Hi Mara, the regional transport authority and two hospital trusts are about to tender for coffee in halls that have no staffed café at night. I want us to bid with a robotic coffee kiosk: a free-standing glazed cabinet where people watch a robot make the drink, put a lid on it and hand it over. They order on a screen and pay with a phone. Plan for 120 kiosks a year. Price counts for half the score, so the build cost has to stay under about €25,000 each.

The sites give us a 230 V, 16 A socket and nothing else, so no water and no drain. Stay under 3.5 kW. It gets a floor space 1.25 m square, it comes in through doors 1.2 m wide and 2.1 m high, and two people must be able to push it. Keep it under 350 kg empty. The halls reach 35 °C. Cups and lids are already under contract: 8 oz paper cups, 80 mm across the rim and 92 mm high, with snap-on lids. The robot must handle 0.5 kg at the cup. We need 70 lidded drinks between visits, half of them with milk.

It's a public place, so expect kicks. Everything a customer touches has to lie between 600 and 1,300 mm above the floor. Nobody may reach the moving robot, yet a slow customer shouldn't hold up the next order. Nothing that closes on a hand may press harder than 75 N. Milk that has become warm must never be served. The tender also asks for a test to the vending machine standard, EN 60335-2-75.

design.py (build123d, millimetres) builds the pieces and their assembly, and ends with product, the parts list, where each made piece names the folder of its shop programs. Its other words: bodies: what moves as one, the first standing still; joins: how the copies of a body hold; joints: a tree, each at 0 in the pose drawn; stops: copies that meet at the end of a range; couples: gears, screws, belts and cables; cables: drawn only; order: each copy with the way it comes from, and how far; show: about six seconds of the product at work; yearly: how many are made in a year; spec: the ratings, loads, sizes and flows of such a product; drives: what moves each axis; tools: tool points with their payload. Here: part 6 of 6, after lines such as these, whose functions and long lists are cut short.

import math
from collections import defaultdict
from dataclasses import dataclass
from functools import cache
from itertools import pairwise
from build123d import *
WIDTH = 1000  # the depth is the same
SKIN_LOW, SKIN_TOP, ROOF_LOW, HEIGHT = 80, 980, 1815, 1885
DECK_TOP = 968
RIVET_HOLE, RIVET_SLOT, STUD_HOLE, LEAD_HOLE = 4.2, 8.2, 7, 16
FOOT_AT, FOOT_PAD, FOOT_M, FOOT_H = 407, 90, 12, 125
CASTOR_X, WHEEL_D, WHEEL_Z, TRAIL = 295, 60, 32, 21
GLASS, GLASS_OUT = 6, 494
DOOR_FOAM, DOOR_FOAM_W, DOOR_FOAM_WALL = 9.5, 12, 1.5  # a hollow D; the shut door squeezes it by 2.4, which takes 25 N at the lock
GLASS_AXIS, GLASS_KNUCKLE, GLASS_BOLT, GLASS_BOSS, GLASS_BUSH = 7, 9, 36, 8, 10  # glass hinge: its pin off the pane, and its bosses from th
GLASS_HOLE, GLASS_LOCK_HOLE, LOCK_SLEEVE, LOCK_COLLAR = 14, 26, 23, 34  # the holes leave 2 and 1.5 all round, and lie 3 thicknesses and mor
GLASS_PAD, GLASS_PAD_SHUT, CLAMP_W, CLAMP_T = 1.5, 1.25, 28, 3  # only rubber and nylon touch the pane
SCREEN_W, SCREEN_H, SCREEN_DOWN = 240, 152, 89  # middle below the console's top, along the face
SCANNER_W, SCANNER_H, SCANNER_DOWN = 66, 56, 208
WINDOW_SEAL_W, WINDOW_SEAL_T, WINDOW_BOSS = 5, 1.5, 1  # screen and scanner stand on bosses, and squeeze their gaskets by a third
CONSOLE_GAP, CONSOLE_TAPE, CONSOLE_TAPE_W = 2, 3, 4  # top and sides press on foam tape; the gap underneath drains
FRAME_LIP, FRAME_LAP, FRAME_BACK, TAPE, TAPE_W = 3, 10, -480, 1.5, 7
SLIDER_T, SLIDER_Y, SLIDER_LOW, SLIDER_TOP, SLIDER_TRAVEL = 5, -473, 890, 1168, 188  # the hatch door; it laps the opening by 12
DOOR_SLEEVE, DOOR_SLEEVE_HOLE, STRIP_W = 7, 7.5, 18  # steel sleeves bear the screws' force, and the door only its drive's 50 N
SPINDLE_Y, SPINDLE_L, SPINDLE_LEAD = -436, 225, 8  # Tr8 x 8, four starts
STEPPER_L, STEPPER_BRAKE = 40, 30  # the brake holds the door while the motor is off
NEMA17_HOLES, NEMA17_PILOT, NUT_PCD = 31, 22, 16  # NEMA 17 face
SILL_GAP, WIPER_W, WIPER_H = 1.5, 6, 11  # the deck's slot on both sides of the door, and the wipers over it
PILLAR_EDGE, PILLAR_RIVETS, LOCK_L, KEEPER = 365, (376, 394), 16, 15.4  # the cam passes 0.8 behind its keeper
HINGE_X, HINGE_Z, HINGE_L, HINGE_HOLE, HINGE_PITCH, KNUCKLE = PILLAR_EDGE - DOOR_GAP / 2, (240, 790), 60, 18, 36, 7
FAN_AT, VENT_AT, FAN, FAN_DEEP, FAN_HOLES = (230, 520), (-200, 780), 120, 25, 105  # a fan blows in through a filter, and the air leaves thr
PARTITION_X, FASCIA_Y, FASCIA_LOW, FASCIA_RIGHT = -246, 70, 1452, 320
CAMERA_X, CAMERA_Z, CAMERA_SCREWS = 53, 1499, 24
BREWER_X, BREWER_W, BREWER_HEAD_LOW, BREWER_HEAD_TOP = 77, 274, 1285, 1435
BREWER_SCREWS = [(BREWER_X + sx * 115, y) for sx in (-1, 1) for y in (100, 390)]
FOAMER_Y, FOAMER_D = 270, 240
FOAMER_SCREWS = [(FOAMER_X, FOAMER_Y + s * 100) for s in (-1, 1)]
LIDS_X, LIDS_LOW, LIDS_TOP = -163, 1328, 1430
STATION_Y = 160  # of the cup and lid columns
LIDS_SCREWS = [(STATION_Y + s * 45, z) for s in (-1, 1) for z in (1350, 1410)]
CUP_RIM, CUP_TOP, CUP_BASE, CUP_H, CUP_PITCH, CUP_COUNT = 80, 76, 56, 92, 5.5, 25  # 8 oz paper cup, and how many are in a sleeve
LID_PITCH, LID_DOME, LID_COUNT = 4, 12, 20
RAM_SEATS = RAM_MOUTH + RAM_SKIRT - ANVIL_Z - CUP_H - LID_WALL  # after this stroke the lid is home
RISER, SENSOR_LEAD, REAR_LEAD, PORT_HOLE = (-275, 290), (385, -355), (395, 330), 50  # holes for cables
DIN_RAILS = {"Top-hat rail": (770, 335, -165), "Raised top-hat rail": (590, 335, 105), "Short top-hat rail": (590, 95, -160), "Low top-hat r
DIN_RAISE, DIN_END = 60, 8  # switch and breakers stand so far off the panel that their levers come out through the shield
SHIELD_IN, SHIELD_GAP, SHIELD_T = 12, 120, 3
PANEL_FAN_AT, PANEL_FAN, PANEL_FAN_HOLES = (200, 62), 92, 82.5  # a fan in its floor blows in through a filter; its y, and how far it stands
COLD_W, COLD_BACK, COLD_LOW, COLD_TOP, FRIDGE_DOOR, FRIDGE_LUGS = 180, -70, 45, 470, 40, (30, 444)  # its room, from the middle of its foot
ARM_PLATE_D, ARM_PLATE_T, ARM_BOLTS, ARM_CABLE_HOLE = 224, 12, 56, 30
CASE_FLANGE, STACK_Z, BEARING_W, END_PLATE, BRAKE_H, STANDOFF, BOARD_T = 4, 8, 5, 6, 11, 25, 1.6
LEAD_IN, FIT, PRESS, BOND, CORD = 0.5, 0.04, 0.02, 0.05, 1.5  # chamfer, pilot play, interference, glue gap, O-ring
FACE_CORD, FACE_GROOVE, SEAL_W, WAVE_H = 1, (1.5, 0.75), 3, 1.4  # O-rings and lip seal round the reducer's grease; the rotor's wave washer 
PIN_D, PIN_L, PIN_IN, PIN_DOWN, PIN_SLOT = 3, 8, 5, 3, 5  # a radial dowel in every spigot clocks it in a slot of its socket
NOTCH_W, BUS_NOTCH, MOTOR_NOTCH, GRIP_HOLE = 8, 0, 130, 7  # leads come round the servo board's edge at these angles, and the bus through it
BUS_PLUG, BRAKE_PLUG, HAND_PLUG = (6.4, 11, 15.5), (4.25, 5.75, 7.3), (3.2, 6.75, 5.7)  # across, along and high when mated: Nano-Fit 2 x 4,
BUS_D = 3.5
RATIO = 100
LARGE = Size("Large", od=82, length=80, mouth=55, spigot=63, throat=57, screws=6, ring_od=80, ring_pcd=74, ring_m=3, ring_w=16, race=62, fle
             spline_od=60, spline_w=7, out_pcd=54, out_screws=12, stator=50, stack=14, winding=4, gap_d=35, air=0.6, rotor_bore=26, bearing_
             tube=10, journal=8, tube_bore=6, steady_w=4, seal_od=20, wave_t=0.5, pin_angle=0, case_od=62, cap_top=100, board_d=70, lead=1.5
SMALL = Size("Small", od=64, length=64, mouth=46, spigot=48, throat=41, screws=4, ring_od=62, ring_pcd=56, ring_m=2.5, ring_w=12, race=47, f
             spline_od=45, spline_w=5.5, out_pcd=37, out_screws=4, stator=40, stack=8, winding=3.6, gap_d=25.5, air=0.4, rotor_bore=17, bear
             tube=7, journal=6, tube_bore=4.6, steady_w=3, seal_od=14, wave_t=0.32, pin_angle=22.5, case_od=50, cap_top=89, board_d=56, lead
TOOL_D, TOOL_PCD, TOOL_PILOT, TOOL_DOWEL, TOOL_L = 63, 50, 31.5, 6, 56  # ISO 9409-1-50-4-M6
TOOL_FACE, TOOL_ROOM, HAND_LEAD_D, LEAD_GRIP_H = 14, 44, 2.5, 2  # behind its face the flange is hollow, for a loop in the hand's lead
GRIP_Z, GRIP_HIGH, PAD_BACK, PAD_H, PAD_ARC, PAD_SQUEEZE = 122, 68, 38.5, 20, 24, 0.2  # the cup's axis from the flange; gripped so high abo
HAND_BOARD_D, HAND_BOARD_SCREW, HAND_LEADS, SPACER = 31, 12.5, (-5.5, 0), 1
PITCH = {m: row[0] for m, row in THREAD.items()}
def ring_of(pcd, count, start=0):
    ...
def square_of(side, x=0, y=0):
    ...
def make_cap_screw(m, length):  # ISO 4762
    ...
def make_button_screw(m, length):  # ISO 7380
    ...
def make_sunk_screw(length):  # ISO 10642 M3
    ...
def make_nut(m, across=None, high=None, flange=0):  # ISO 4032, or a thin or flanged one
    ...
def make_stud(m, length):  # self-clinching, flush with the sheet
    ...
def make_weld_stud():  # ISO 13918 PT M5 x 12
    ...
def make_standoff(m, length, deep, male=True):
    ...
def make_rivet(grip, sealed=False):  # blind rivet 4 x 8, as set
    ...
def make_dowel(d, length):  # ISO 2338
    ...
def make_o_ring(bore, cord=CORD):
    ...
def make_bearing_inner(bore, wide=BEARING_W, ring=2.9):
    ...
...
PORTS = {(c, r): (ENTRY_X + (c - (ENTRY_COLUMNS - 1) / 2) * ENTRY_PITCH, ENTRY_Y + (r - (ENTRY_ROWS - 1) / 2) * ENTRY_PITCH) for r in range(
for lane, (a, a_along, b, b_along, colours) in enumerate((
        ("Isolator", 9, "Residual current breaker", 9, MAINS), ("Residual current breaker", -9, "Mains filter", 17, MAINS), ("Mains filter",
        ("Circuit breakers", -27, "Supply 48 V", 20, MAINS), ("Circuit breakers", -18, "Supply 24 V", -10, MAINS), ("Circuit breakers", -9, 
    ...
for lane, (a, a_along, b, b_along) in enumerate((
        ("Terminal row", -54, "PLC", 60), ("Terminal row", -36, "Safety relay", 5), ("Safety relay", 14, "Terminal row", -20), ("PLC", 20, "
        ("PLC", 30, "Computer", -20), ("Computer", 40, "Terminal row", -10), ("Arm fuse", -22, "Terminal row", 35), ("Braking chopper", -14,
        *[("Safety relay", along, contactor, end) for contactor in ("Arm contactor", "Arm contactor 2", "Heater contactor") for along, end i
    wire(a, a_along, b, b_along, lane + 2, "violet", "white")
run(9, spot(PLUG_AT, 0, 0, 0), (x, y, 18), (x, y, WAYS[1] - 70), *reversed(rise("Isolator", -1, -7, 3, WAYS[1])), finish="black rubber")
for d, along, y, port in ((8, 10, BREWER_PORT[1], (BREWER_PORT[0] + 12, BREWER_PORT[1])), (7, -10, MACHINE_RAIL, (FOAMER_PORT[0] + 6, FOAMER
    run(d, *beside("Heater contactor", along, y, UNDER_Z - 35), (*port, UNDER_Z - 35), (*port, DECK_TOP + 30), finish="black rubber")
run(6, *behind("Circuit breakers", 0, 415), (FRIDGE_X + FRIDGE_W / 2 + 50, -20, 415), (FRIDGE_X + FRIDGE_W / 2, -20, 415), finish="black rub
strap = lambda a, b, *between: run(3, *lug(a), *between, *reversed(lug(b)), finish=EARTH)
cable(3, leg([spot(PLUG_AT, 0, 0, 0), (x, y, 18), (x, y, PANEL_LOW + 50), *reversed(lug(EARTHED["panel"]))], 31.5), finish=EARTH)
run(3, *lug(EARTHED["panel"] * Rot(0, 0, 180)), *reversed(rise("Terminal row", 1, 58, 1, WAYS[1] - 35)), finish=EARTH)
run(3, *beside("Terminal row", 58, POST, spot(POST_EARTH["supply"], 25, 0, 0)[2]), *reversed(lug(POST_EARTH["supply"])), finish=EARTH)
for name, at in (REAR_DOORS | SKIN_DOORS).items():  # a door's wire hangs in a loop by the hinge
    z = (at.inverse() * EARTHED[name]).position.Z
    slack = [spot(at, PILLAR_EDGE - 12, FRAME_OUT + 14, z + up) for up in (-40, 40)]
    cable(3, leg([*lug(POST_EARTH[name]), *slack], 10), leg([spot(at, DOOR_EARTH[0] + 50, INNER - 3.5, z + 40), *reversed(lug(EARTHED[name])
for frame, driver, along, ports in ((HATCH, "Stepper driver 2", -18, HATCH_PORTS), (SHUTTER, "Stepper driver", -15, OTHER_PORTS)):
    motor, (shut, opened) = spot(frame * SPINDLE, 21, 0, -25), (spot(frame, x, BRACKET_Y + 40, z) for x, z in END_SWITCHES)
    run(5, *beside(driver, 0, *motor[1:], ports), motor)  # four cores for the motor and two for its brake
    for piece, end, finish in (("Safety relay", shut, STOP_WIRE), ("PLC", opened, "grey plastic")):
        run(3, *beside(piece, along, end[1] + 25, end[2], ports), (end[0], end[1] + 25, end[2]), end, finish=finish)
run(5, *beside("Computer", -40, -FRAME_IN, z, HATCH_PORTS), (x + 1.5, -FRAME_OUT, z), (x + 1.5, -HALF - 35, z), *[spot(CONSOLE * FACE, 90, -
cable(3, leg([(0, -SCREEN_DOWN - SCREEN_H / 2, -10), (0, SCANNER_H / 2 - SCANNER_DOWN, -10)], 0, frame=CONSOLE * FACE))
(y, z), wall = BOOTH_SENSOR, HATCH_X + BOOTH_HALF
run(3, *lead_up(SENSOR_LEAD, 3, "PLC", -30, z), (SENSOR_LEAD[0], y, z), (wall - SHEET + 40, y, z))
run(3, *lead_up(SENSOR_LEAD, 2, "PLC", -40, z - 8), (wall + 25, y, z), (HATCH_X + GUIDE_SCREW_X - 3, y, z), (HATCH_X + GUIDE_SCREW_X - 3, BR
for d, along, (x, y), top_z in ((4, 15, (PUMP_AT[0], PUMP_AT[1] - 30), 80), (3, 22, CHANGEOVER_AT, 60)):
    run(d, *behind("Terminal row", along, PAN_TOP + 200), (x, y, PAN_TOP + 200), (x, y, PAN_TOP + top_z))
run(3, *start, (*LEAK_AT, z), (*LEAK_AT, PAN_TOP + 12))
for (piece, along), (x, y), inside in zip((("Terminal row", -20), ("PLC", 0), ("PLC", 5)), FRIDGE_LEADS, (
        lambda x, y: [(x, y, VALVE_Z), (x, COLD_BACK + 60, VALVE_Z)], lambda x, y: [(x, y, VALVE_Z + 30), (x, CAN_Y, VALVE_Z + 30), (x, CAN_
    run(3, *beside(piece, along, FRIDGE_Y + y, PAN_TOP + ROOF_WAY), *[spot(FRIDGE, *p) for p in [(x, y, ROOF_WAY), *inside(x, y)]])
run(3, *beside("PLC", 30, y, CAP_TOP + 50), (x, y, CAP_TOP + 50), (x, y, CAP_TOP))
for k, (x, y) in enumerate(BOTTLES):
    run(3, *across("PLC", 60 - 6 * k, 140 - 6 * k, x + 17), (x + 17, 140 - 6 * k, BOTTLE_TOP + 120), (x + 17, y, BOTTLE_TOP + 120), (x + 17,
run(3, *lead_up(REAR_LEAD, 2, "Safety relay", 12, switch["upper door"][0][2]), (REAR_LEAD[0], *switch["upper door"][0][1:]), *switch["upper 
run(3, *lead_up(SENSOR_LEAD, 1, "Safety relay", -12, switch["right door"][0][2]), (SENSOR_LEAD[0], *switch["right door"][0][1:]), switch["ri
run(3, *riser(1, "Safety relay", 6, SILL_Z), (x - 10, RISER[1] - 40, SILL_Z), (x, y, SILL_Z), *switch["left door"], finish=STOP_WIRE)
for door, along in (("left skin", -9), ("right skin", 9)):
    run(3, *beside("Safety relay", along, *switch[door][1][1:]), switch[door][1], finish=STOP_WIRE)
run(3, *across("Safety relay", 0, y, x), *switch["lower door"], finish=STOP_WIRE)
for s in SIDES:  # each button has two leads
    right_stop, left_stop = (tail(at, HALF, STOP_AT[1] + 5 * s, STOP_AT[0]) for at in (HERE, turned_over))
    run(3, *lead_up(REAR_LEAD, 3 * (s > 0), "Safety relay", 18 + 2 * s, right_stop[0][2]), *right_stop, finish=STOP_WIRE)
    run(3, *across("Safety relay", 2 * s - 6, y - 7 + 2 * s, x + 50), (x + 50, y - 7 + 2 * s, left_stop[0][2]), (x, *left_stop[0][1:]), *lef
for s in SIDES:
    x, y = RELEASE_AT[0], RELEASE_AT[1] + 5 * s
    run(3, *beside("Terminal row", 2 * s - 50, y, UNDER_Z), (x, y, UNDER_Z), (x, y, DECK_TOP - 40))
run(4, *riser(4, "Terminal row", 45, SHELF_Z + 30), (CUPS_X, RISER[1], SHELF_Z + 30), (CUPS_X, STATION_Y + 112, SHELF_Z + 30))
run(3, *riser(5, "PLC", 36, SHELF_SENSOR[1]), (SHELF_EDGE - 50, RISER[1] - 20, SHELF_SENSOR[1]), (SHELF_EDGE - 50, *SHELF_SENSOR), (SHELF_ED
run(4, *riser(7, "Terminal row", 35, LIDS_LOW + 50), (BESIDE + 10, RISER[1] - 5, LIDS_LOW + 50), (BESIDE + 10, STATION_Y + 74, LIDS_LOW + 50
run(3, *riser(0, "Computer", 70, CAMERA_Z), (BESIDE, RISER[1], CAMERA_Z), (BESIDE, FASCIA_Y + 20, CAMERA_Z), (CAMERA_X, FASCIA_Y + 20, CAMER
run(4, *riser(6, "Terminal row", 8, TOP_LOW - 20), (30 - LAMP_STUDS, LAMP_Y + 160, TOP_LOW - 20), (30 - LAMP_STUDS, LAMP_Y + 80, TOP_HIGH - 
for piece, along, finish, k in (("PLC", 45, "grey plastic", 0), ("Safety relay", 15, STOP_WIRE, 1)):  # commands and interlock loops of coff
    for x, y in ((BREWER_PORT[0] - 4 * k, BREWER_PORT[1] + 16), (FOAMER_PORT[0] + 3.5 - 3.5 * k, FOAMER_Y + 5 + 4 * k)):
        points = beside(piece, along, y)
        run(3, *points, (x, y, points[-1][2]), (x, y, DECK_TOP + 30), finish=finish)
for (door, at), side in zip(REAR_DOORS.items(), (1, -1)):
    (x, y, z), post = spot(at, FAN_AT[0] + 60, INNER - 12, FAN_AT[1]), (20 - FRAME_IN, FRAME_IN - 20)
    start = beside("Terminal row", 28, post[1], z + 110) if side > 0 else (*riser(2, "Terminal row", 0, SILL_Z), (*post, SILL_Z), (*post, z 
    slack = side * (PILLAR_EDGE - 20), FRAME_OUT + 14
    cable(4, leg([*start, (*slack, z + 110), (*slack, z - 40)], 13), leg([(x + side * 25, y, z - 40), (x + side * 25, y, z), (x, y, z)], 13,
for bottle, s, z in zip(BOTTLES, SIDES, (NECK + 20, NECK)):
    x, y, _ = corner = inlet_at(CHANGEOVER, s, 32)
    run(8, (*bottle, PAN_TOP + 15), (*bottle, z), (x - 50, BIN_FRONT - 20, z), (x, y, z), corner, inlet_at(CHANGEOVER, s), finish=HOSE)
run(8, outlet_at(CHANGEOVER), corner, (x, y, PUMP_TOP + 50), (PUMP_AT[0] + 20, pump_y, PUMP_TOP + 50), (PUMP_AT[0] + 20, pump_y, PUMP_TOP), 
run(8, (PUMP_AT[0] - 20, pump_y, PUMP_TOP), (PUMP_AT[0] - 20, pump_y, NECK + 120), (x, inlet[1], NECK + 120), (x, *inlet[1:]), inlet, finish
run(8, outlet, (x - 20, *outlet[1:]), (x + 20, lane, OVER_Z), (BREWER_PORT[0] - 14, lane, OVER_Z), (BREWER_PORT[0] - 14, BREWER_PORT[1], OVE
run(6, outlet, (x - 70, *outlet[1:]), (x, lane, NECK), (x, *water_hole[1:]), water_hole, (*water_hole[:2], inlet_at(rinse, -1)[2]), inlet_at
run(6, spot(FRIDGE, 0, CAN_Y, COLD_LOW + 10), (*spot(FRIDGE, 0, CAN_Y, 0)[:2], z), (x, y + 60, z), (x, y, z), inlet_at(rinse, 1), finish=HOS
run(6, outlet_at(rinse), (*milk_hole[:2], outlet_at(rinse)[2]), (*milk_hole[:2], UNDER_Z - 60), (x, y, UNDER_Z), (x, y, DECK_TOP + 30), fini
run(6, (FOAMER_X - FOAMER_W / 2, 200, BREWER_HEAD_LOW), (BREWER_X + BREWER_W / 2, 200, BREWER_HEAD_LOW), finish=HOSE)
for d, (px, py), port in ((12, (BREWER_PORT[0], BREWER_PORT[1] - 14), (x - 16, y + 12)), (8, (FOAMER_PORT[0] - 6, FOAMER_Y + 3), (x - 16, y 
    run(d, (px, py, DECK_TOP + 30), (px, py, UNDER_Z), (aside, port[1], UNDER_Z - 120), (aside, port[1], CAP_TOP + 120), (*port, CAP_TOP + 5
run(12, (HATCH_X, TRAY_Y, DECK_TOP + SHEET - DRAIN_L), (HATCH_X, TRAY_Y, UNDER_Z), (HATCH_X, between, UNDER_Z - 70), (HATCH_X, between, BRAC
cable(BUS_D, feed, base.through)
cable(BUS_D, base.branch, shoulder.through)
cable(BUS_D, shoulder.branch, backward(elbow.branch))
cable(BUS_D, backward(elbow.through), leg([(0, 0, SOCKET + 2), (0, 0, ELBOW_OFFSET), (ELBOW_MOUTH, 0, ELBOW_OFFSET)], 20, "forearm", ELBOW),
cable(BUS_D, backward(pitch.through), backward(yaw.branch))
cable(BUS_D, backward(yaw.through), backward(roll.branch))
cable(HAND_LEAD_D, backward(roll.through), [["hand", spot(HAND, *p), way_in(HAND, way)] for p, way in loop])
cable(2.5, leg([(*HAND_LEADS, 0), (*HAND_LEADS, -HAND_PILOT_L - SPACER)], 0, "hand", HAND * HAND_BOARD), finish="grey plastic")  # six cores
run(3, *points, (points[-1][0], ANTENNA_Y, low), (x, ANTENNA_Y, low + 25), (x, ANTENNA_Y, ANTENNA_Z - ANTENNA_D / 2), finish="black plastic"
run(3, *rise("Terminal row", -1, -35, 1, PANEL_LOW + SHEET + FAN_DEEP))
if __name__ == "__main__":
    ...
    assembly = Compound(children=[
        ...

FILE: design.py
        *[at * make_bearing_inner(SMALL.journal, SMALL.steady_w, 1.4) for at in PLACES["Small tube bearing inner ring"]],  # Small tube bearing inner ring
        *[at * make_wave_washer(SMALL) for at in PLACES["Small wave washer"]],  # Small wave washer
        *[at * make_lip_seal(SMALL) for at in PLACES["Small lip seal"]],  # Small lip seal
        *[at * make_o_ring(SMALL.grease_rings[0], FACE_CORD) for at in PLACES["Small flexspline seal"]],  # Small flexspline seal
        *[at * make_o_ring(SMALL.grease_rings[1], FACE_CORD) for at in PLACES["Small spline seal"]],  # Small spline seal
        *[at * make_board_plug(*SMALL.motor_plug) for at in PLACES["Small motor plug"]],  # Small motor plug
        *[at * make_o_ring(SMALL.case_od - 3) for at in PLACES["Small case seal"]],  # Small case seal
        *[at * make_o_ring(SMALL.cap_bore - 3) for at in PLACES["Small cap seal"]],  # Small cap seal
        *[at * make_cable_grip(BUS_D) for at in PLACES["Cable grip"]],  # Cable grip
        *[at * make_cable_grip(HAND_LEAD_D) for at in PLACES["Small cable grip"]],  # Small cable grip
        *[at * make_lead_grip() for at in PLACES["Lead grip"]],  # Lead grip
        *[at * make_board_plug(*BUS_PLUG) for at in PLACES["Bus plug"]],  # Bus plug
        *[at * make_board_plug(*BRAKE_PLUG) for at in PLACES["Brake plug"]],  # Brake plug
        *[at * make_board_plug(*HAND_PLUG) for at in PLACES["Hand plug"]],  # Hand plug
        *[at * make_dowel(PIN_D, PIN_L) for at in PLACES["Clocking dowel"]],  # Clocking dowel
        *[at * make_standoff(2.5, STANDOFF, 6) for at in PLACES["Board standoff"]],  # Board standoff
        *[at * make_tool_flange() for at in PLACES["Tool flange"]],  # Tool flange
        *[at * make_dowel(TOOL_DOWEL, 12) for at in PLACES["Tool dowel"]],  # Tool dowel
        *[at * make_hand_body() for at in PLACES["Hand body"]],  # Hand body
        *[at * make_hand_cover() for at in PLACES["Hand cover"]],  # Hand cover
        *[at * make_hand_board() for at in PLACES["Hand board"]],  # Hand board
        *[at * make_spacer() for at in PLACES["Board spacer"]],  # Board spacer
        *[at * make_gear_motor() for at in PLACES["Gear motor"]],  # Gear motor
        *[at * make_gear_motor_shaft() for at in PLACES["Gear motor shaft"]],  # Gear motor shaft
        *[at * make_pinion() for at in PLACES["Pinion"]],  # Pinion
        *[at * make_rack() for at in PLACES["Rack"]],  # Rack
        *[at * make_finger() for at in PLACES["Finger"]],  # Finger
        *[at * make_finger_pad() for at in PLACES["Finger pad"]],  # Finger pad
        *[at * make_cap_screw(2.5, 14) for at in PLACES["Cap screw M2.5x14"]],  # Cap screw M2.5x14
        *[at * make_cap_screw(3, 20) for at in PLACES["Cap screw M3x20"]],  # Cap screw M3x20
        *[at * make_cap_screw(3, 30) for at in PLACES["Cap screw M3x30"]],  # Cap screw M3x30
        *[at * make_cap_screw(2.5, 8) for at in PLACES["Cap screw M2.5x8"]],  # Cap screw M2.5x8
        *[at * make_cap_screw(2.5, 25) for at in PLACES["Cap screw M2.5x25"]],  # Cap screw M2.5x25
        *[at * make_cap_screw(6, 16) for at in PLACES["Cap screw M6x16"]],  # Cap screw M6x16
        *[at * make_sunk_screw(10) for at in PLACES["Sunk screw M3x10"]],  # Sunk screw M3x10
        *[at * make_cap_screw(1.6, 4) for at in PLACES["Cap screw M1.6x4"]],  # Cap screw M1.6x4
        *[at * make_cap_screw(2, 6) for at in PLACES["Cap screw M2x6"]],  # Cap screw M2x6
        *[at * make_cap_screw(3, 10) for at in PLACES["Cap screw M3x10"]],  # Cap screw M3x10
        *[at * make_cap_screw(6, 10) for at in PLACES["Cap screw M6x10"]],  # Cap screw M6x10
        *[at * make_cap_screw(3, 5) for at in PLACES["Cap screw M3x5"]],  # Cap screw M3x5
        *[at * make_cap_screw(3, 8) for at in PLACES["Cap screw M3x8"]],  # Cap screw M3x8

        *[at * make_cap_screw(4, 25) for at in PLACES["Cap screw M4x25"]],  # Cap screw M4x25
        *[at * make_button_screw(5, 10) for at in PLACES["Button screw M5x10"]],  # Button screw M5x10
        *[at * make_button_screw(5, 16) for at in PLACES["Button screw M5x16"]],  # Button screw M5x16
        *[at * make_button_screw(4, 10) for at in PLACES["Button screw M4x10"]],  # Button screw M4x10
        *[at * make_cap_screw(8, 55) for at in PLACES["Cap screw M8x55"]],  # Cap screw M8x55
        *[at * make_cap_screw(6, 60) for at in PLACES["Cap screw M6x60"]],  # Cap screw M6x60
        *[at * make_button_screw(4, 8) for at in PLACES["Button screw M4x8"]],  # Button screw M4x8
        *[at * make_cap_screw(4, 40) for at in PLACES["Cap screw M4x40"]],  # Cap screw M4x40
        *[at * make_button_screw(5, 8) for at in PLACES["Button screw M5x8"]],  # Button screw M5x8
        *[at * make_button_screw(4, 16) for at in PLACES["Button screw M4x16"]],  # Button screw M4x16
        *[at * make_button_screw(5, 6) for at in PLACES["Button screw M5x6"]],  # Button screw M5x6
        *[at * make_rivet(3.5) for at in PLACES["Rivet for 3.5 mm"]],  # Rivet for 3.5 mm
        *[at * make_rivet(3) for at in PLACES["Rivet for 3 mm"]],  # Rivet for 3 mm
        *[at * make_rivet(4.5) for at in PLACES["Rivet for 4.5 mm"]],  # Rivet for 4.5 mm
        *[at * make_rivet(3.5, True) for at in PLACES["Sealed rivet"]],  # Sealed rivet
        *[at * make_nut(4) for at in PLACES["Nut M4"]],  # Nut M4
        *[at * make_nut(8) for at in PLACES["Nut M8"]],  # Nut M8
        *[at * make_nut(5, 8, 5, 11.8) for at in PLACES["Flange nut M5"]],  # Flange nut M5
        *[at * make_nut(6, 10, 6, 14.2) for at in PLACES["Flange nut M6"]],  # Flange nut M6
        *[at * make_stud(5, 12) for at in PLACES["Stud"]],  # Stud
        *[at * make_stud(5, 12) for at in PLACES["Skin stud"]],  # Skin stud
        *[at * make_stud(5, 12) for at in PLACES["Bright stud"]],  # Bright stud
        *[at * make_stud(6, 50) for at in PLACES["Roof stud"]],  # Roof stud
        *[at * make_weld_stud() for at in PLACES["Earth stud"]],  # Earth stud
    ])


def made(folder, material, finish, **words):
    return {"folder": folder, "material": material, "finish": finish, **words}


def bought(name, material, finish, grams, *threads, **words):
    return {"bought": name, "material": material, "finish": finish, "grams": grams, **({"threads": list(threads)} if threads else {}), **words}


def thread(d, start, end, male=False, pitch=None):
    return {"male": male, "d": d, "pitch": pitch or PITCH[d], "from": list(start), "to": list(end)}


def along_z(d, z0, z1, points=((0, 0),), **words):
    return [thread(d, (*p, z0), (*p, z1), **words) for p in points]


DC01, GALVANISED, S235, STAINLESS, ALUMINIUM, ACETAL = "steel DC01", "galvanised steel DX51D", "mild steel S235", "stainless steel 304", "aluminium 6061-T6", "acetal (POM)"
DARK, MID, BLACK, WHITE, TINT = "#424244 paint", "#565657 paint", "#202022 paint", "#d8dadc paint", "#18181a tinted glass"
SLATE, CASE = "#2a2a2c plastic", "#c8c8c4 plastic"


def joint_pieces(j, motor, motor_grams, reducer, reducer_grams, brake, bearing, preload, motor_plug):
    folder, scale = j.name.lower() + "_", (j.od / LARGE.od) ** 2
    gear = lambda share, *threads: bought(reducer, "alloy steel", "steel", round(share * reducer_grams), *threads)
    seal = lambda d, cord=CORD: {"bought": f"ORING {d}x{cord}", "material": "rubber NBR"}
    steady = lambda grams: bought(f"sealed ball bearing MR{j.tail}{j.journal}, {j.journal} x {j.tail} x {j.steady_w}", "bearing steel", "steel", round(grams * scale, 1))
    return {f"{j.name} {name}": entry for name, entry in {
        "housing": made(folder + "housing", "aluminium A356", WHITE),
        "motor case": made(folder + "motor_case", ALUMINIUM, "aluminium"),
        "end plate": made(folder + "end_plate", ALUMINIUM, "aluminium"),
        "rotor shaft": made(folder + "rotor_shaft", "steel C45", "blackened steel"),
        "output flange": made(folder + "output_flange", ALUMINIUM, "aluminium"),
        "cable tube": made(folder + "cable_tube", STAINLESS, "stainless steel"),
        "guard ring": made(folder + "guard_ring", ALUMINIUM, "black"),
        "cap": made(folder + "cap", "PA12", "#9a9da2 plastic"),
        "servo board": made(folder + "servo_board", "FR4", "green"),
        "stator": bought(motor, "laminated silicon steel", "steel", motor_grams[0]),
        "windings": bought(motor, "copper, potted", "copper", motor_grams[1]),
        "magnet rotor": bought(motor, "steel ring with neodymium magnets", "nickel", motor_grams[2]),
        "flexspline": gear(0.12),
        "roller bearing outer ring": gear(0.38),
        "roller bearing inner ring": gear(0.27, *along_z(3, j.spline_z, j.spline_z + 8, j.out_holes)),
        "circular spline": gear(0.12),
        "wave generator": gear(0.11),
        "brake": bought(brake, "steel", "blackened steel", round(110 * scale)),
        "brake disc": bought(brake, "steel", "steel", round(20 * scale)),
        "rotor encoder ring": bought(f"absolute magnetic encoder ring on a hub, bore {j.tail}", "steel", "blackened steel", round(19 * scale)),
        "output encoder ring": bought(f"absolute magnetic encoder ring, bore {j.journal}", "steel", "blackened steel", round(6 * scale)),
        "encoder reader": bought(f"read head for two absolute magnetic encoder rings, 19 bit, 3.3 V, bore {j.tube + 2}", "FR4", "black plastic", 2),
        "bearing outer ring": {"bought": bearing},
        "bearing inner ring": {"bought": bearing},
        "tube bearing outer ring": steady(1.4),
        "tube bearing inner ring": steady(0.5),
        "wave washer": bought(f"wave spring washer for bearing {bearing.split()[1]}, {j.bearing_od - 0.4:g} x {j.bearing_od - 4.2:g} x {j.wave_t}, {preload} N", "spring steel", "steel", round(0.5 * scale, 1), flexible=True),
        "lip seal": bought(f"rotary shaft seal {j.tail} x {j.seal_od} x {SEAL_W}, type G, nbr", "rubber NBR", "black rubber", round(0.8 * scale, 1)),
        "flexspline seal": seal(j.grease_rings[0], FACE_CORD),
        "spline seal": seal(j.grease_rings[1], FACE_CORD),
        "motor plug": bought(motor_plug, "PA66", "white plastic", round(2.5 * scale, 1)),
        "case seal": seal(j.case_od - 3),
        "cap seal": seal(j.cap_bore - 3),
    }.items()}


def pose(seconds, base, shoulder, elbow, yaw=None, **others):
    """The wrist keeps the cup upright; with a yaw its second axis stands upright too."""
    tilt = 0 if yaw is None else 90
    return {"move": {"base": base, "shoulder": shoulder, "elbow": elbow, "wrist 1": shoulder + elbow - tilt, "wrist 2": yaw or 0, "wrist 3": -tilt, **others}, "seconds": seconds}


LIFTED, DRAWN_BACK, RAISED, TUCKED = (0, -1, 0.5), (17, -2.5, 5.5), (24, -28, 18), (82, -49, 43, -18)
BEFORE_CUPS, UNDER_CUPS, BEFORE_SPOUT, UNDER_SPOUT = (132, -43, 43, 36), (107.5, -36, 24.5, 64), (27, -42, 43, 80), (11, -35.5, 36, 145)
WAITING, BEFORE_LIDS, OVER_ANVIL, ON_ANVIL = (68, -87, 43, 40), (70, -98, 36, 80), (47.9, -81.85, 26.8, 130), (47.9, -81.32, 27.85, 130)
SCREW_STANDARD = {"Cap": "ISO4762", "Button": "ISO7380", "Sunk": "ISO10642"}
GEAR_MOTOR = "micro metal gear motor N20 with encoder, 12 V, 380:1, 85 rpm, 0.09 N m"
LEAD_SCREW = f"lead screw stepper motor 17 x {STEPPER_L}, 1.7 A, 0.4 N m, with spring-applied brake 24 V 0.3 N m, Tr8 x {SPINDLE_LEAD} (P2), {SPINDLE_L} long"
GLASS_HINGE, FRIDGE_20 = f"hinge {HINGE_L} for a 6 mm glass door, stainless", "milk refrigerator 20 l, 230 V 70 W"
COFFEE_MACHINE = "bean-to-cup coffee machine 230 V 2000 W with thermostat and thermal fuse, RS-485, interlock input"
FOOT, CASTOR = f"levelling foot M12, pad {FOOT_PAD}", f"swivel castor with plate, wheel {WHEEL_D}, 150 kg"
LID_PRESS, SEALANT = "lid dispenser and press for 80 mm cups, with linear actuator 24 V 20 W, 100 N", "bead of food-grade silicone sealant"
LOCK, HINGE = "cam lock 19 x 16, quarter turn", f"butt hinge {HINGE_L} x 60, stainless"
m12_barrel = lambda name: bought(name, "brass", "nickel", 25, *along_z(12, -30, 0, male=True, pitch=1))
device = lambda name, grams: bought(name + ", with rail clip", "PC V0", CASE, grams)

product = {
    "name": "Robotic coffee vending kiosk",
    "yearly": 120,
    "pieces": {
        # frames
        "Lower post": made("lower_post", S235, BLACK),
        "Upper post": made("upper_post", S235, BLACK),
        "Rail": made("rail", S235, BLACK),
        "Arm rail": made("arm_rail", S235, BLACK),
        "Upright": made("upright", S235, BLACK),
        "Shutter tab": made("shutter_tab", DC01, BLACK),
        "Sleeve": made("sleeve", S235, BLACK),
        "Castor plate": made("castor_plate", S235, BLACK),
        "Post foot": made("post_foot", S235, BLACK),
        "Ledge": made("ledge", DC01, BLACK),
        "Corner plate": made("corner_plate", DC01, BLACK),
        "Floor pan": made("floor_pan", STAINLESS, "stainless steel"),
        "Pan corner bead": bought(SEALANT, "silicone", "grey plastic", 1.6),
        "Pan edge bead": bought(SEALANT, "silicone", "grey plastic", 23),
        "Runner": made("runner", DC01, BLACK),
        "Deck": made("deck", STAINLESS, "stainless steel"),
        "Foot pad": bought(FOOT, "PA6-GF30", SLATE, 70),
        "Foot stem": bought(FOOT, "steel", "zinc steel", 110, *along_z(FOOT_M, 28, FOOT_H, male=True)),
        "Foot lock nut": {"bought": "ISO4035 M12"},
        "Weld nut": {"bought": "ISO4032 M12", "finish": BLACK},
        "Castor head": bought(CASTOR, "steel", "blackened steel", 120),
        "Castor fork": bought(CASTOR, "steel", "blackened steel", 160),
        "Castor wheel": bought(CASTOR, "PA6", "#1c1c1e plastic", 70),
        # skins, roof and doors
        "Front skin": made("front_skin", DC01, DARK),
        "Side skin": made("side_skin", DC01, DARK),
        "Skin hinge jamb": made("skin_hinge_jamb", DC01, DARK),
        "Skin lock jamb": made("skin_lock_jamb", DC01, DARK),
        "Stiffener": made("stiffener", GALVANISED, "zinc steel"),
        "Pillar": made("pillar", DC01, DARK, inside=BLACK),
        "Service door": made("service_door", DC01, DARK, inside=BLACK),
        "Roof plate": made("roof_plate", DC01, MID),
        "Roof band": made("roof_band", DC01, MID),
        "Hinge frame leaf": bought(HINGE, STAINLESS, "stainless steel", 35),
        "Hinge door leaf": bought(HINGE, STAINLESS, "stainless steel", 25),
        "Lock barrel": bought(LOCK, "zinc", "chrome", 20, *along_z(19, -LOCK_L, 0, male=True, pitch=1)),
        "Lock plug": bought(LOCK, "zinc", "chrome", 14, *along_z(5, -LOCK_L - 2, 6 - LOCK_L)),
        "Lock nut": bought("nut M19 x 1 for a cam lock", "steel", "zinc steel", 3, *along_z(19, 0, 3, pitch=1)),
        "Lock cam": bought("straight cam 35 with ramps, for a cam lock", "steel", "zinc steel", 9),
        "Fan": bought(f"fan {FAN} x {FAN_DEEP}, 24 V 3 W, with M4 inserts", "PBT-GF30", "black plastic", 160, *along_z(4, 0, -FAN_DEEP, square_of(FAN_HOLES))),
        "Fan filter": bought(f"filter guard with washable mat for a {FAN} mm fan", "ABS", "black plastic", 45),
        # glazing
        "Glazing channel": made("glazing_channel", "aluminium 6063-T6", "black"),
        "Glazing gasket": bought("EPDM glazing channel for 6 mm glass", "rubber EPDM", "black rubber", 80),
        "Front pane": bought("toughened grey glass 6 mm, cut to size and notched", "glass", TINT, 10350),
        "Side pane": bought("toughened grey glass 6 mm, cut to size, with round holes for hinges and lock", "glass", TINT, 9000),
        "Corner pane": made("corner_pane", "acrylic", TINT),
        "Glazing joint": bought("bead of black polyurethane glazing adhesive", "polyurethane rubber", "black rubber", 13),
        "Jamb joint": bought("bead of black polyurethane glazing adhesive", "polyurethane rubber", "black rubber", 12),
        "Hinge jamb": made("hinge_jamb", DC01, BLACK),
        "Lock jamb": made("lock_jamb", DC01, BLACK),
        "Door foam": bought(f"self-adhesive hollow D-profile {DOOR_FOAM_W} x {DOOR_FOAM} of EPDM sponge, 30 N a metre at a quarter's squeeze", "EPDM foam", "black rubber", 20),
        "Glass bush": bought(f"nylon bush {GLASS_BOSS} x {GLASS_BUSH} for a glass fitting", "PA6", "black plastic", 0.3),
        "Glass hinge frame leaf": bought(GLASS_HINGE, STAINLESS, "stainless steel", 50),
        "Glass hinge door leaf": bought(GLASS_HINGE, STAINLESS, "stainless steel", 55, *along_z(5, -GLASS - GLASS_PAD_SHUT, GLASS_PAD_SHUT, GLASS_BOSSES)),
        "Hinge clamp plate": bought(f"clamp plate {CLAMP_W} x {HINGE_L} for a glass door hinge", STAINLESS, "stainless steel", 39),
        "Hinge gasket": bought(f"EPDM gasket {CLAMP_W} x {HINGE_L} x {GLASS_PAD} for a glass door hinge", "rubber EPDM", "black rubber", 3),
        "Lock sleeve": bought(f"flanged nylon sleeve for a cam lock 19 x 16 in a {GLASS_LOCK_HOLE} mm glass hole", "PA6", "black plastic", 2),
        "Lock gasket": bought(f"EPDM washer {LOCK_SLEEVE} x {LOCK_COLLAR} x {GLASS_PAD}", "rubber EPDM", "black rubber", 1),
        "Lock washer": bought(f"washer 19 x {LOCK_COLLAR} for a cam lock", "steel", "zinc steel", 7),
        "Switch target": bought("self-adhesive steel target for an inductive safety switch", "steel", "blackened steel", 7),
        # console
        "Console": made("console", DC01, MID),
        "Console cheek": made("console_cheek", DC01, MID),
        "Console tape": bought(f"self-adhesive EPDM foam tape {CONSOLE_TAPE_W} x {CONSOLE_TAPE}", "EPDM foam", "black rubber", 1.5),
        "Console screw": bought("security screw M4 x 8, button head with pin-hex socket, stainless", STAINLESS, "stainless steel", 1.2, *along_z(4, 0, -8, male=True)),
        "Cleat": made("cleat", DC01, "zinc steel"),
        "Touch screen": bought("open-frame touch screen 11 inch, front IP65, 12 V 8 W", "glass", "#121214 plastic", 900),
        "Code scanner": bought("fixed-mount code scanner, front IP65, USB 5 V 1.5 W", "ABS", "#1c1c1e plastic", 150),
        "Screen gasket": bought(f"self-adhesive EPDM foam gasket {WINDOW_SEAL_W} x {WINDOW_SEAL_T} for a window {SCREEN_W} x {SCREEN_H}", "EPDM foam", "black rubber", 1),
        "Scanner gasket": bought(f"self-adhesive EPDM foam gasket {WINDOW_SEAL_W} x {WINDOW_SEAL_T} for a window {SCANNER_W} x {SCANNER_H}", "EPDM foam", "black rubber", 0.3),
        # hatch
        "Hatch frame": made("hatch_frame", ALUMINIUM, "#444446 paint"),
        "Hatch tape": bought(f"self-adhesive EPDM foam tape {TAPE_W} x {TAPE}", "EPDM foam", "black rubber", 1),
        "Light grid": bought("reflex light grid, 24 V 2 W", "aluminium", "black plastic", 110),
        "Grid reflector": bought("reflector bar for a light grid", "ABS", "black plastic", 50),
        "Hatch door": made("hatch_door", "PC", TINT),
        "Door sleeve": bought(f"steel spacer 4.3 x {DOOR_SLEEVE} x {SLIDER_T}", "steel", "zinc steel", 1),
        "Door strip": made("door_strip", STAINLESS, "stainless steel"),
        "Door guide": made("door_guide", ACETAL, "black plastic"),
        "Hatch bracket": made("hatch_bracket", DC01, "zinc steel"),
        "Carrier": made("carrier", DC01, "zinc steel"),
        "Stepper motor": bought(LEAD_SCREW, "steel", "blackened steel", 430, *along_z(3, 0, -4.5, square_of(NEMA17_HOLES))),
        "Lead screw": bought(LEAD_SCREW, STAINLESS, "stainless steel", 80),
        "Lead nut": bought(LEAD_SCREW, "brass", "brass", 12, *along_z(3, 0, -3.5, ring_of(NUT_PCD, 4))),
        "End switch": m12_barrel("inductive safety switch M12, 24 V, short nose"),
        "Drip tray": made("drip_tray", STAINLESS, "stainless steel"),
        "Grille": made("grille", STAINLESS, "stainless steel"),
        "Tray corner bead": bought(SEALANT, "silicone", "grey plastic", 0.2),
        "Drain spigot": made("drain_spigot", STAINLESS, "stainless steel"),
        "Sill wiper": bought(f"self-adhesive silicone lip seal {WIPER_W} x {WIPER_H}", "silicone", "black rubber", 9),
        "Booth": made("booth", DC01, BLACK),
        # stations
        "Partition": made("partition", DC01, BLACK),
        "Fascia": made("fascia", DC01, "#303032 paint"),
        "Switch bracket": made("switch_bracket", STAINLESS, "stainless steel"),
        "Cup shelf": made("cup_shelf", DC01, BLACK),
        "Cup column": made("cup_column", "acrylic", "clear"),
        "Lid column": made("lid_column", "acrylic", "clear"),
        "Waste port": made("waste_port", ACETAL, "black plastic"),
        "Cup dropper": bought("cup dropper for 80 mm cups, with gear motor 24 V 10 W", "ABS", SLATE, 900, *along_z(4, 0, 10, DROPPER_SCREWS)),
        "Lid dispenser": bought(LID_PRESS, "ABS", "#58585a plastic", 3000,
                                *[thread(5, (PARTITION_X - LIDS_X, y - STATION_Y, z), (PARTITION_X - LIDS_X + 12, y - STATION_Y, z)) for y, z in LIDS_SCREWS]),
        "Lid ram": bought(LID_PRESS, ACETAL, "#58585a plastic", 200),
        "Anvil": made("anvil", DC01, BLACK),
        "Coffee machine": bought(COFFEE_MACHINE, "steel", "#3a3a3c paint", 28000, *along_z(5, DECK_TOP, DECK_TOP + 12, [(x - BREWER_X, y) for x, y in BREWER_SCREWS])),
        "Coffee machine display": bought(COFFEE_MACHINE, "glass", "#6a6a6e plastic", 200),
        "Bean hopper": bought(COFFEE_MACHINE, "SAN", "#3a2a20 plastic", 400),
        "Milk foamer": bought("self-rinsing milk foamer 230 V 1200 W with thermostat and thermal fuse, interlock input", "steel", "#4a4a4c paint", 7000, *along_z(5, 0, 12, [(0, y - FOAMER_Y) for _, y in FOAMER_SCREWS])),

        "Camera": bought("dome camera, USB 5 V 2 W", "ABS", "#88888a plastic", 110, *along_z(4, 0, 9, ring_of(2 * CAMERA_SCREWS, 2))),
        "Antenna": bought("self-adhesive 4G puck antenna for a metal wall, with 4 m of coaxial lead and SMA plug", "ABS", "#1c1c1e plastic", 40),
        "Lamp": bought("LED bar 24 V 9 W", "aluminium", "white plastic", 350),
        "Cup sensor": m12_barrel("optical proximity sensor M12, 24 V"),
        "Cup": bought("paper cup 8 oz", "card", "#b8a890 paint", 8, prop=True),
        "Lid": bought("lid for an 80 mm cup", "PS", "black plastic", 3, prop=True),
        "Cup stack": bought(f"{CUP_COUNT} paper cups 8 oz", "card", "#6a5a48 paint", 200, prop=True),
        "Lid stack": bought(f"{LID_COUNT} lids for 80 mm cups", "PS", "black plastic", 60, prop=True),
        # water and waste
        "Refrigerator": bought(FRIDGE_20, "steel", "#303032 paint", 13000, *[thread(4, (x, COLD_BACK, z), (x, COLD_BACK - 10, z)) for x, z in VALVE_INSERTS]),
        "Refrigerator door": bought(FRIDGE_20, "steel", "#303032 paint", 2000),
        "Milk can": bought("milk container 7.5 l", "PP", "white plastic", 380),
        "Milk can lid": bought("suction lid for a milk container, with empty sensor, 24 V", "PP", "white plastic", 110),
        "Milk thermometer": bought("self-adhesive temperature sensor Pt1000 in a stainless case, IP67", STAINLESS, "stainless steel", 20),
        "Rinse valve": bought("food-grade solenoid valve 3/2 for milk and water, 24 V 6 W, with a check valve in its water port", "PPSU", "black plastic", 160),
        "Changeover valve": bought("food-grade solenoid valve 3/2 for water, direct acting, for suction, 24 V 6 W", "PPSU", "black plastic", 160),
        "Water bottle": bought("water bottle 19 l", "PC", "#7aa8d0 plastic", 750),
        "Bottle cap": bought("suction cap for a 19 l bottle with empty sensor, 24 V", "PP", "white plastic", 40),
        "Water pump": bought("self-priming diaphragm pump 24 V 25 W with pressure switch", "PP", "black plastic", 900),
        "Water filter": bought("water filter cartridge with quick-change head and a Y piece on its outlet", "PP", "white plastic", 1300),
        "Waste tank": bought("polyethylene canister 20 l", "HDPE", "grey plastic", 950),
        "Tank cap": bought("vented canister cap with three hose ports and a float switch, 24 V", "PP", "black plastic", 70),
        "Spoil bin": bought("polyethylene slide-in bin with rim, 18 l", "HDPE", "grey plastic", 950),
        "Leak probe": bought("leak probe 24 V", "ABS", "white plastic", 20),
        # electrics
        "Electric panel": made("electric_panel", GALVANISED, "zinc steel"),
        "Panel corner bead": bought(SEALANT, "silicone", "grey plastic", 2),
        "Entry plate": bought(f"rubber cable entry plate with {len(PORTS)} membranes for 3 to 8 mm, IP65, with strain relief", "rubber EPDM", "black rubber", 65),
        "Panel fan": bought(f"fan {PANEL_FAN} x {FAN_DEEP}, 24 V 2 W, 85 m3/h, 45 Pa, with M4 inserts", "PBT-GF30 V0", "black plastic", 95, *along_z(4, 0, -FAN_DEEP, square_of(PANEL_FAN_HOLES))),
        "Panel fan filter": bought(f"filter guard with washable mat for a {PANEL_FAN} mm fan", "ABS V0", "black plastic", 28),
        "Shield": made("shield", "PC", "clear"),
        "Shield standoff": bought(f"female-female hexagon standoff M5 x {SHIELD_GAP}, steel", "steel", "zinc steel", 48, *along_z(5, 0, 12), *along_z(5, SHIELD_GAP, SHIELD_GAP - 12)),
        "Rail standoff": bought(f"female-female hexagon standoff M5 x {DIN_RAISE}, steel", "steel", "zinc steel", 22, *along_z(5, 0, 12), *along_z(5, DIN_RAISE, DIN_RAISE - 12)),
        **{name: bought(f"top-hat rail 35 x 7.5, EN 60715, {rear - fore} long", "steel", "zinc steel", round(0.34 * (rear - fore))) for name, (_, rear, fore) in DIN_RAILS.items()},
        "Isolator": device("main switch 2 poles 230 V 25 A", 170),
        "Residual current breaker": device("residual current breaker with overcurrent trip 230 V 16 A 30 mA", 220),
        "Mains filter": device("mains filter 230 V 16 A", 300),
        "Circuit breakers": device("four circuit breakers 230 V, 10, 6, 4 and 6 A", 460),
        "Arm fuse": device("three DC circuit breakers, 48 V 10 A, 24 V 1 A and 24 V 1 A", 360),
        "Braking chopper": device("braking chopper with resistor, 48 V 50 W", 300),
        "Terminal row": device("row of 24 terminals, 500 V 24 A, with earth terminals", 260),
        "Arm contactor": device("contactor 48 V DC 25 A with mirror contact, coil 24 V", 350),
        "Heater contactor": device("contactor 230 V 25 A, 4 poles, with mirror contact, coil 24 V", 350),
        "Inrush limiter": device("inrush limiter 48 V DC 16 A, resistor with bypass relay", 150),
        "Safety relay": device("safety controller for four zones, two channels each, with contactor feedback, PL d, 24 V", 320),
        "PLC": device("PLC 24 V, 16 inputs, one of them for Pt1000, 16 outputs, clock, RS-485", 450),
        "Supply 48 V": device("power supply 230 V to 48 V 10 A", 1050),
        "Supply 24 V": device("power supply 230 V to 24 V 5 A", 600),
        "Supply 12 V": device("power supply 230 V to 12 V 6 A", 400),
        "Computer": device("fanless computer 12 V 25 W with CAN and 4G", 1100),
        "Stepper driver": device("stepper driver 24 V 2 A with stall detection and brake output", 150),
        "Stop button": bought("emergency stop button 22 mm, two break contacts", "PA6", "red plastic", 60, *along_z(22, -14, 0, male=True, pitch=1)),
        "Stop button nut": bought("ring nut M22 x 1 for a push button", "PA6", "black plastic", 3, *along_z(22, 0, 6, pitch=1)),
        "Release button": bought("flush push button 22 mm, IP67, momentary, 24 V 3 A", "PA6", "black plastic", 30, *along_z(22, -14, 0, male=True, pitch=1)),
        "Door switch": m12_barrel("inductive safety switch M12, 24 V"),
        "Sensor nut": {"bought": "ISO4035 M12x1"},
        "Cable gland": bought("cable gland M20 x 1.5 for 6 to 12 mm", "PA6", "black plastic", 10, *along_z(20, -10, 0, male=True, pitch=1.5)),
        "Gland nut": bought("lock nut M20 x 1.5 for a cable gland", "PA6", "black plastic", 2, *along_z(20, 0, 6, pitch=1.5)),
        "Large grommet": bought(f"rubber grommet for a {ARM_CABLE_HOLE} mm hole", "rubber", "black rubber", 2),
        "Port grommet": bought(f"rubber grommet for a {PORT_HOLE} mm hole", "rubber", "black rubber", 4),
        "Small grommet": bought(f"rubber grommet for a {LEAD_HOLE} mm hole", "rubber", "black rubber", 1),
        "Mains plug": bought("mains plug CEE 7/7, 230 V 16 A", "PVC", "black plastic", 45),
        # arm
        "Arm plate": made("arm_plate", S235, BLACK),
        "Pedestal": made("pedestal", ALUMINIUM, WHITE),
        "Pedestal dowel": {"bought": "ISO2338 5x16"},
        "Upper arm tube": made("upper_arm_tube", ALUMINIUM, WHITE),
        "Elbow": made("elbow", "aluminium A356", WHITE),
        "Forearm tube": made("forearm_tube", ALUMINIUM, WHITE),
        **joint_pieces(LARGE, "frameless torque motor 50 x 14, bore 26, 0.42 N m", (69.3, 43, 48.8), f"strain wave reducer, high-torque hat type, size 17, {RATIO}:1, with sealed crossed roller bearing", 560,
                       "spring-applied brake 0.6 N m, 24 V 5 W", "BEARING 6803", 90, "JST VH header with plug, 3 poles, 10 A"),
        **joint_pieces(SMALL, "frameless torque motor 40 x 8, bore 17, 0.1 N m", (29.5, 30, 22.4), f"strain wave reducer, hat type, size 11, {RATIO}:1, with sealed crossed roller bearing", 260,
                       "spring-applied brake 0.12 N m, 24 V 3 W", "BEARING 6801", 30, "Nano-Fit header with plug, 3 poles, 6.5 A"),
        "Cable grip": bought(f"silicone strain relief for a {GRIP_HOLE} mm hole and a {BUS_D} mm cable", "silicone", "black rubber", 0.3),
        "Small cable grip": bought(f"silicone strain relief for a {GRIP_HOLE} mm hole and a {HAND_LEAD_D} mm cable", "silicone", "black rubber", 0.3),
        "Lead grip": bought(f"silicone strain relief for a {SMALL.tube_bore} mm bore and a {HAND_LEAD_D} mm cable", "silicone", "black rubber", 0.2),
        "Bus plug": bought("Nano-Fit header with plug, 2 x 4 poles, 6.5 A a pole", "PA66", "black plastic", 1.6),
        "Brake plug": bought("JST GH header with plug, 2 poles, 1 A", "PA66", "white plastic", 0.2),
        "Hand plug": bought("PicoBlade through-hole header with plug, 4 poles, 1 A", "PA66", "white plastic", 0.2),
        "Clocking dowel": {"bought": f"ISO2338 {PIN_D}x{PIN_L}"},
        "Board standoff": bought(f"male-female hexagon standoff M2.5 x {STANDOFF} + 6, 5 across flats, brass", "brass", "brass", 4.3, *along_z(2.5, 0, -6, male=True), *along_z(2.5, STANDOFF, STANDOFF - 6)),
        # hand
        "Tool flange": made("tool_flange", ALUMINIUM, "aluminium"),
        "Tool dowel": {"bought": "ISO2338 6x12"},
        "Hand body": made("hand_body", ALUMINIUM, "black"),
        "Hand cover": made("hand_cover", ALUMINIUM, "black"),
        "Hand board": made("hand_board", "FR4", "green"),
        "Board spacer": bought(f"nylon spacer 2.2 x 5 x {SPACER}", "PA6", "white plastic", 0.02),
        "Gear motor": bought(GEAR_MOTOR, "steel", "steel", 10, *along_z(1.6, 0, -2.1, ring_of(9, 2))),
        "Gear motor shaft": bought(GEAR_MOTOR, "steel", "steel", 1),
        "Pinion": made("pinion", "brass C360", "brass"),
        "Rack": made("rack", "brass C360", "brass"),
        "Finger": made("finger", ALUMINIUM, "aluminium"),
        "Finger pad": made("finger_pad", "silicone", "black rubber"),
        # fasteners
        **{name: {"bought": f"{SCREW_STANDARD[name.split()[0]]} {name.split()[2]}"} for name in PLACES if " screw M" in name},
        **{name: bought("steel blind rivet 4 x 8, dome head", "steel", "zinc steel", 1, set=True) for name in PLACES if name.startswith("Rivet")},
        "Sealed rivet": bought("stainless closed-end blind rivet 4 x 8, dome head", STAINLESS, "stainless steel", 1, set=True),
        "Nut M4": {"bought": "ISO4032 M4"},
        "Nut M8": {"bought": "ISO4032 M8"},
        "Flange nut M5": bought("serrated flange nut M5, class 8, zinc plated, DIN 6923", "steel", "zinc steel", 1.8, *along_z(5, 0, 5)),
        "Flange nut M6": bought("serrated flange nut M6, class 8, zinc plated, DIN 6923", "steel", "zinc steel", 3.4, *along_z(6, 0, 6)),
        "Stud": {"bought": "STUD M5x12", "finish": MID},
        "Skin stud": {"bought": "STUD M5x12", "finish": DARK},
        "Bright stud": {"bought": "STUD M5x12", "finish": "stainless steel"},
        "Roof stud": {"bought": "STUD M6x50", "finish": MID},
        "Earth stud": bought("weld stud M5 x 12, ISO 13918 PT, steel 4.8, copper plated", S235, "copper", 1.6, *along_z(5, 2, 12, male=True)),
    },
    "bodies": dict(BODIES),
    "joins": JOINS,
    "joints": JOINTS,
    "couples": COUPLES,
    "stops": STOPS,
    "drives": DRIVES,
    "tools": [{"on": "Tool flange-1", "at": spot(HAND, 0, 0, GRIP_Z), "payload_kg": 0.5}],  # a full cup weighs 0.4; with the hand this is 1 kg at the flange

    "cables": CABLES,
    "order": kiosk.steps,
    # The arm goes to the dropper, holds the cup under the spout, stands it under the lid press, and sets it down in the booth. When the hand is clear the shutter
    # closes behind the cup, and then the hatch opens. The wrist tips over only while its second axis is straight, so that the cup stays level all the way.
    "show": [
        pose(0.1, *LIFTED), pose(0.3, *DRAWN_BACK), pose(0.3, *RAISED), pose(0.3, *RAISED, 0), pose(0.5, *TUCKED), pose(0.4, *BEFORE_CUPS), pose(0.3, *UNDER_CUPS),
        pose(0.3, *BEFORE_CUPS), pose(0.4, *TUCKED), pose(0.6, *BEFORE_SPOUT), pose(0.4, *UNDER_SPOUT), {"light": True, "seconds": 0.3}, pose(0.4, *BEFORE_SPOUT), pose(0.4, *WAITING),
        pose(0.3, *BEFORE_LIDS), pose(0.3, *OVER_ANVIL), pose(0.1, *ON_ANVIL), {"move": {"press": RAM_SEATS - 0.2}, "seconds": 0.8}, {"move": {"press": 0}, "seconds": 0.8},
        pose(0.1, *OVER_ANVIL), pose(0.3, *BEFORE_LIDS), pose(0.3, *WAITING), pose(0.5, *RAISED, 0), pose(0.3, *RAISED), pose(0.3, *DRAWN_BACK), pose(0.3, *LIFTED), pose(0.1, 0, 0, 0),
        {"move": {"grip": GRIP_OPEN}, "seconds": 0.8}, pose(0.2, 9, -1.25, 6.4, cup=63), {"move": {**CLEAR_OF_BOOTH, "cup": 121.5}, "seconds": 0.2},
        {"move": {"shutter": SLIDER_TRAVEL}, "seconds": 1}, {"move": {"hatch": SLIDER_TRAVEL}, "seconds": 1}],
    "spec": {"size": [WIDTH, None, HEIGHT], "grams": 300000, "volts": 230, "watts": 3500},  # the mass is an estimate
}
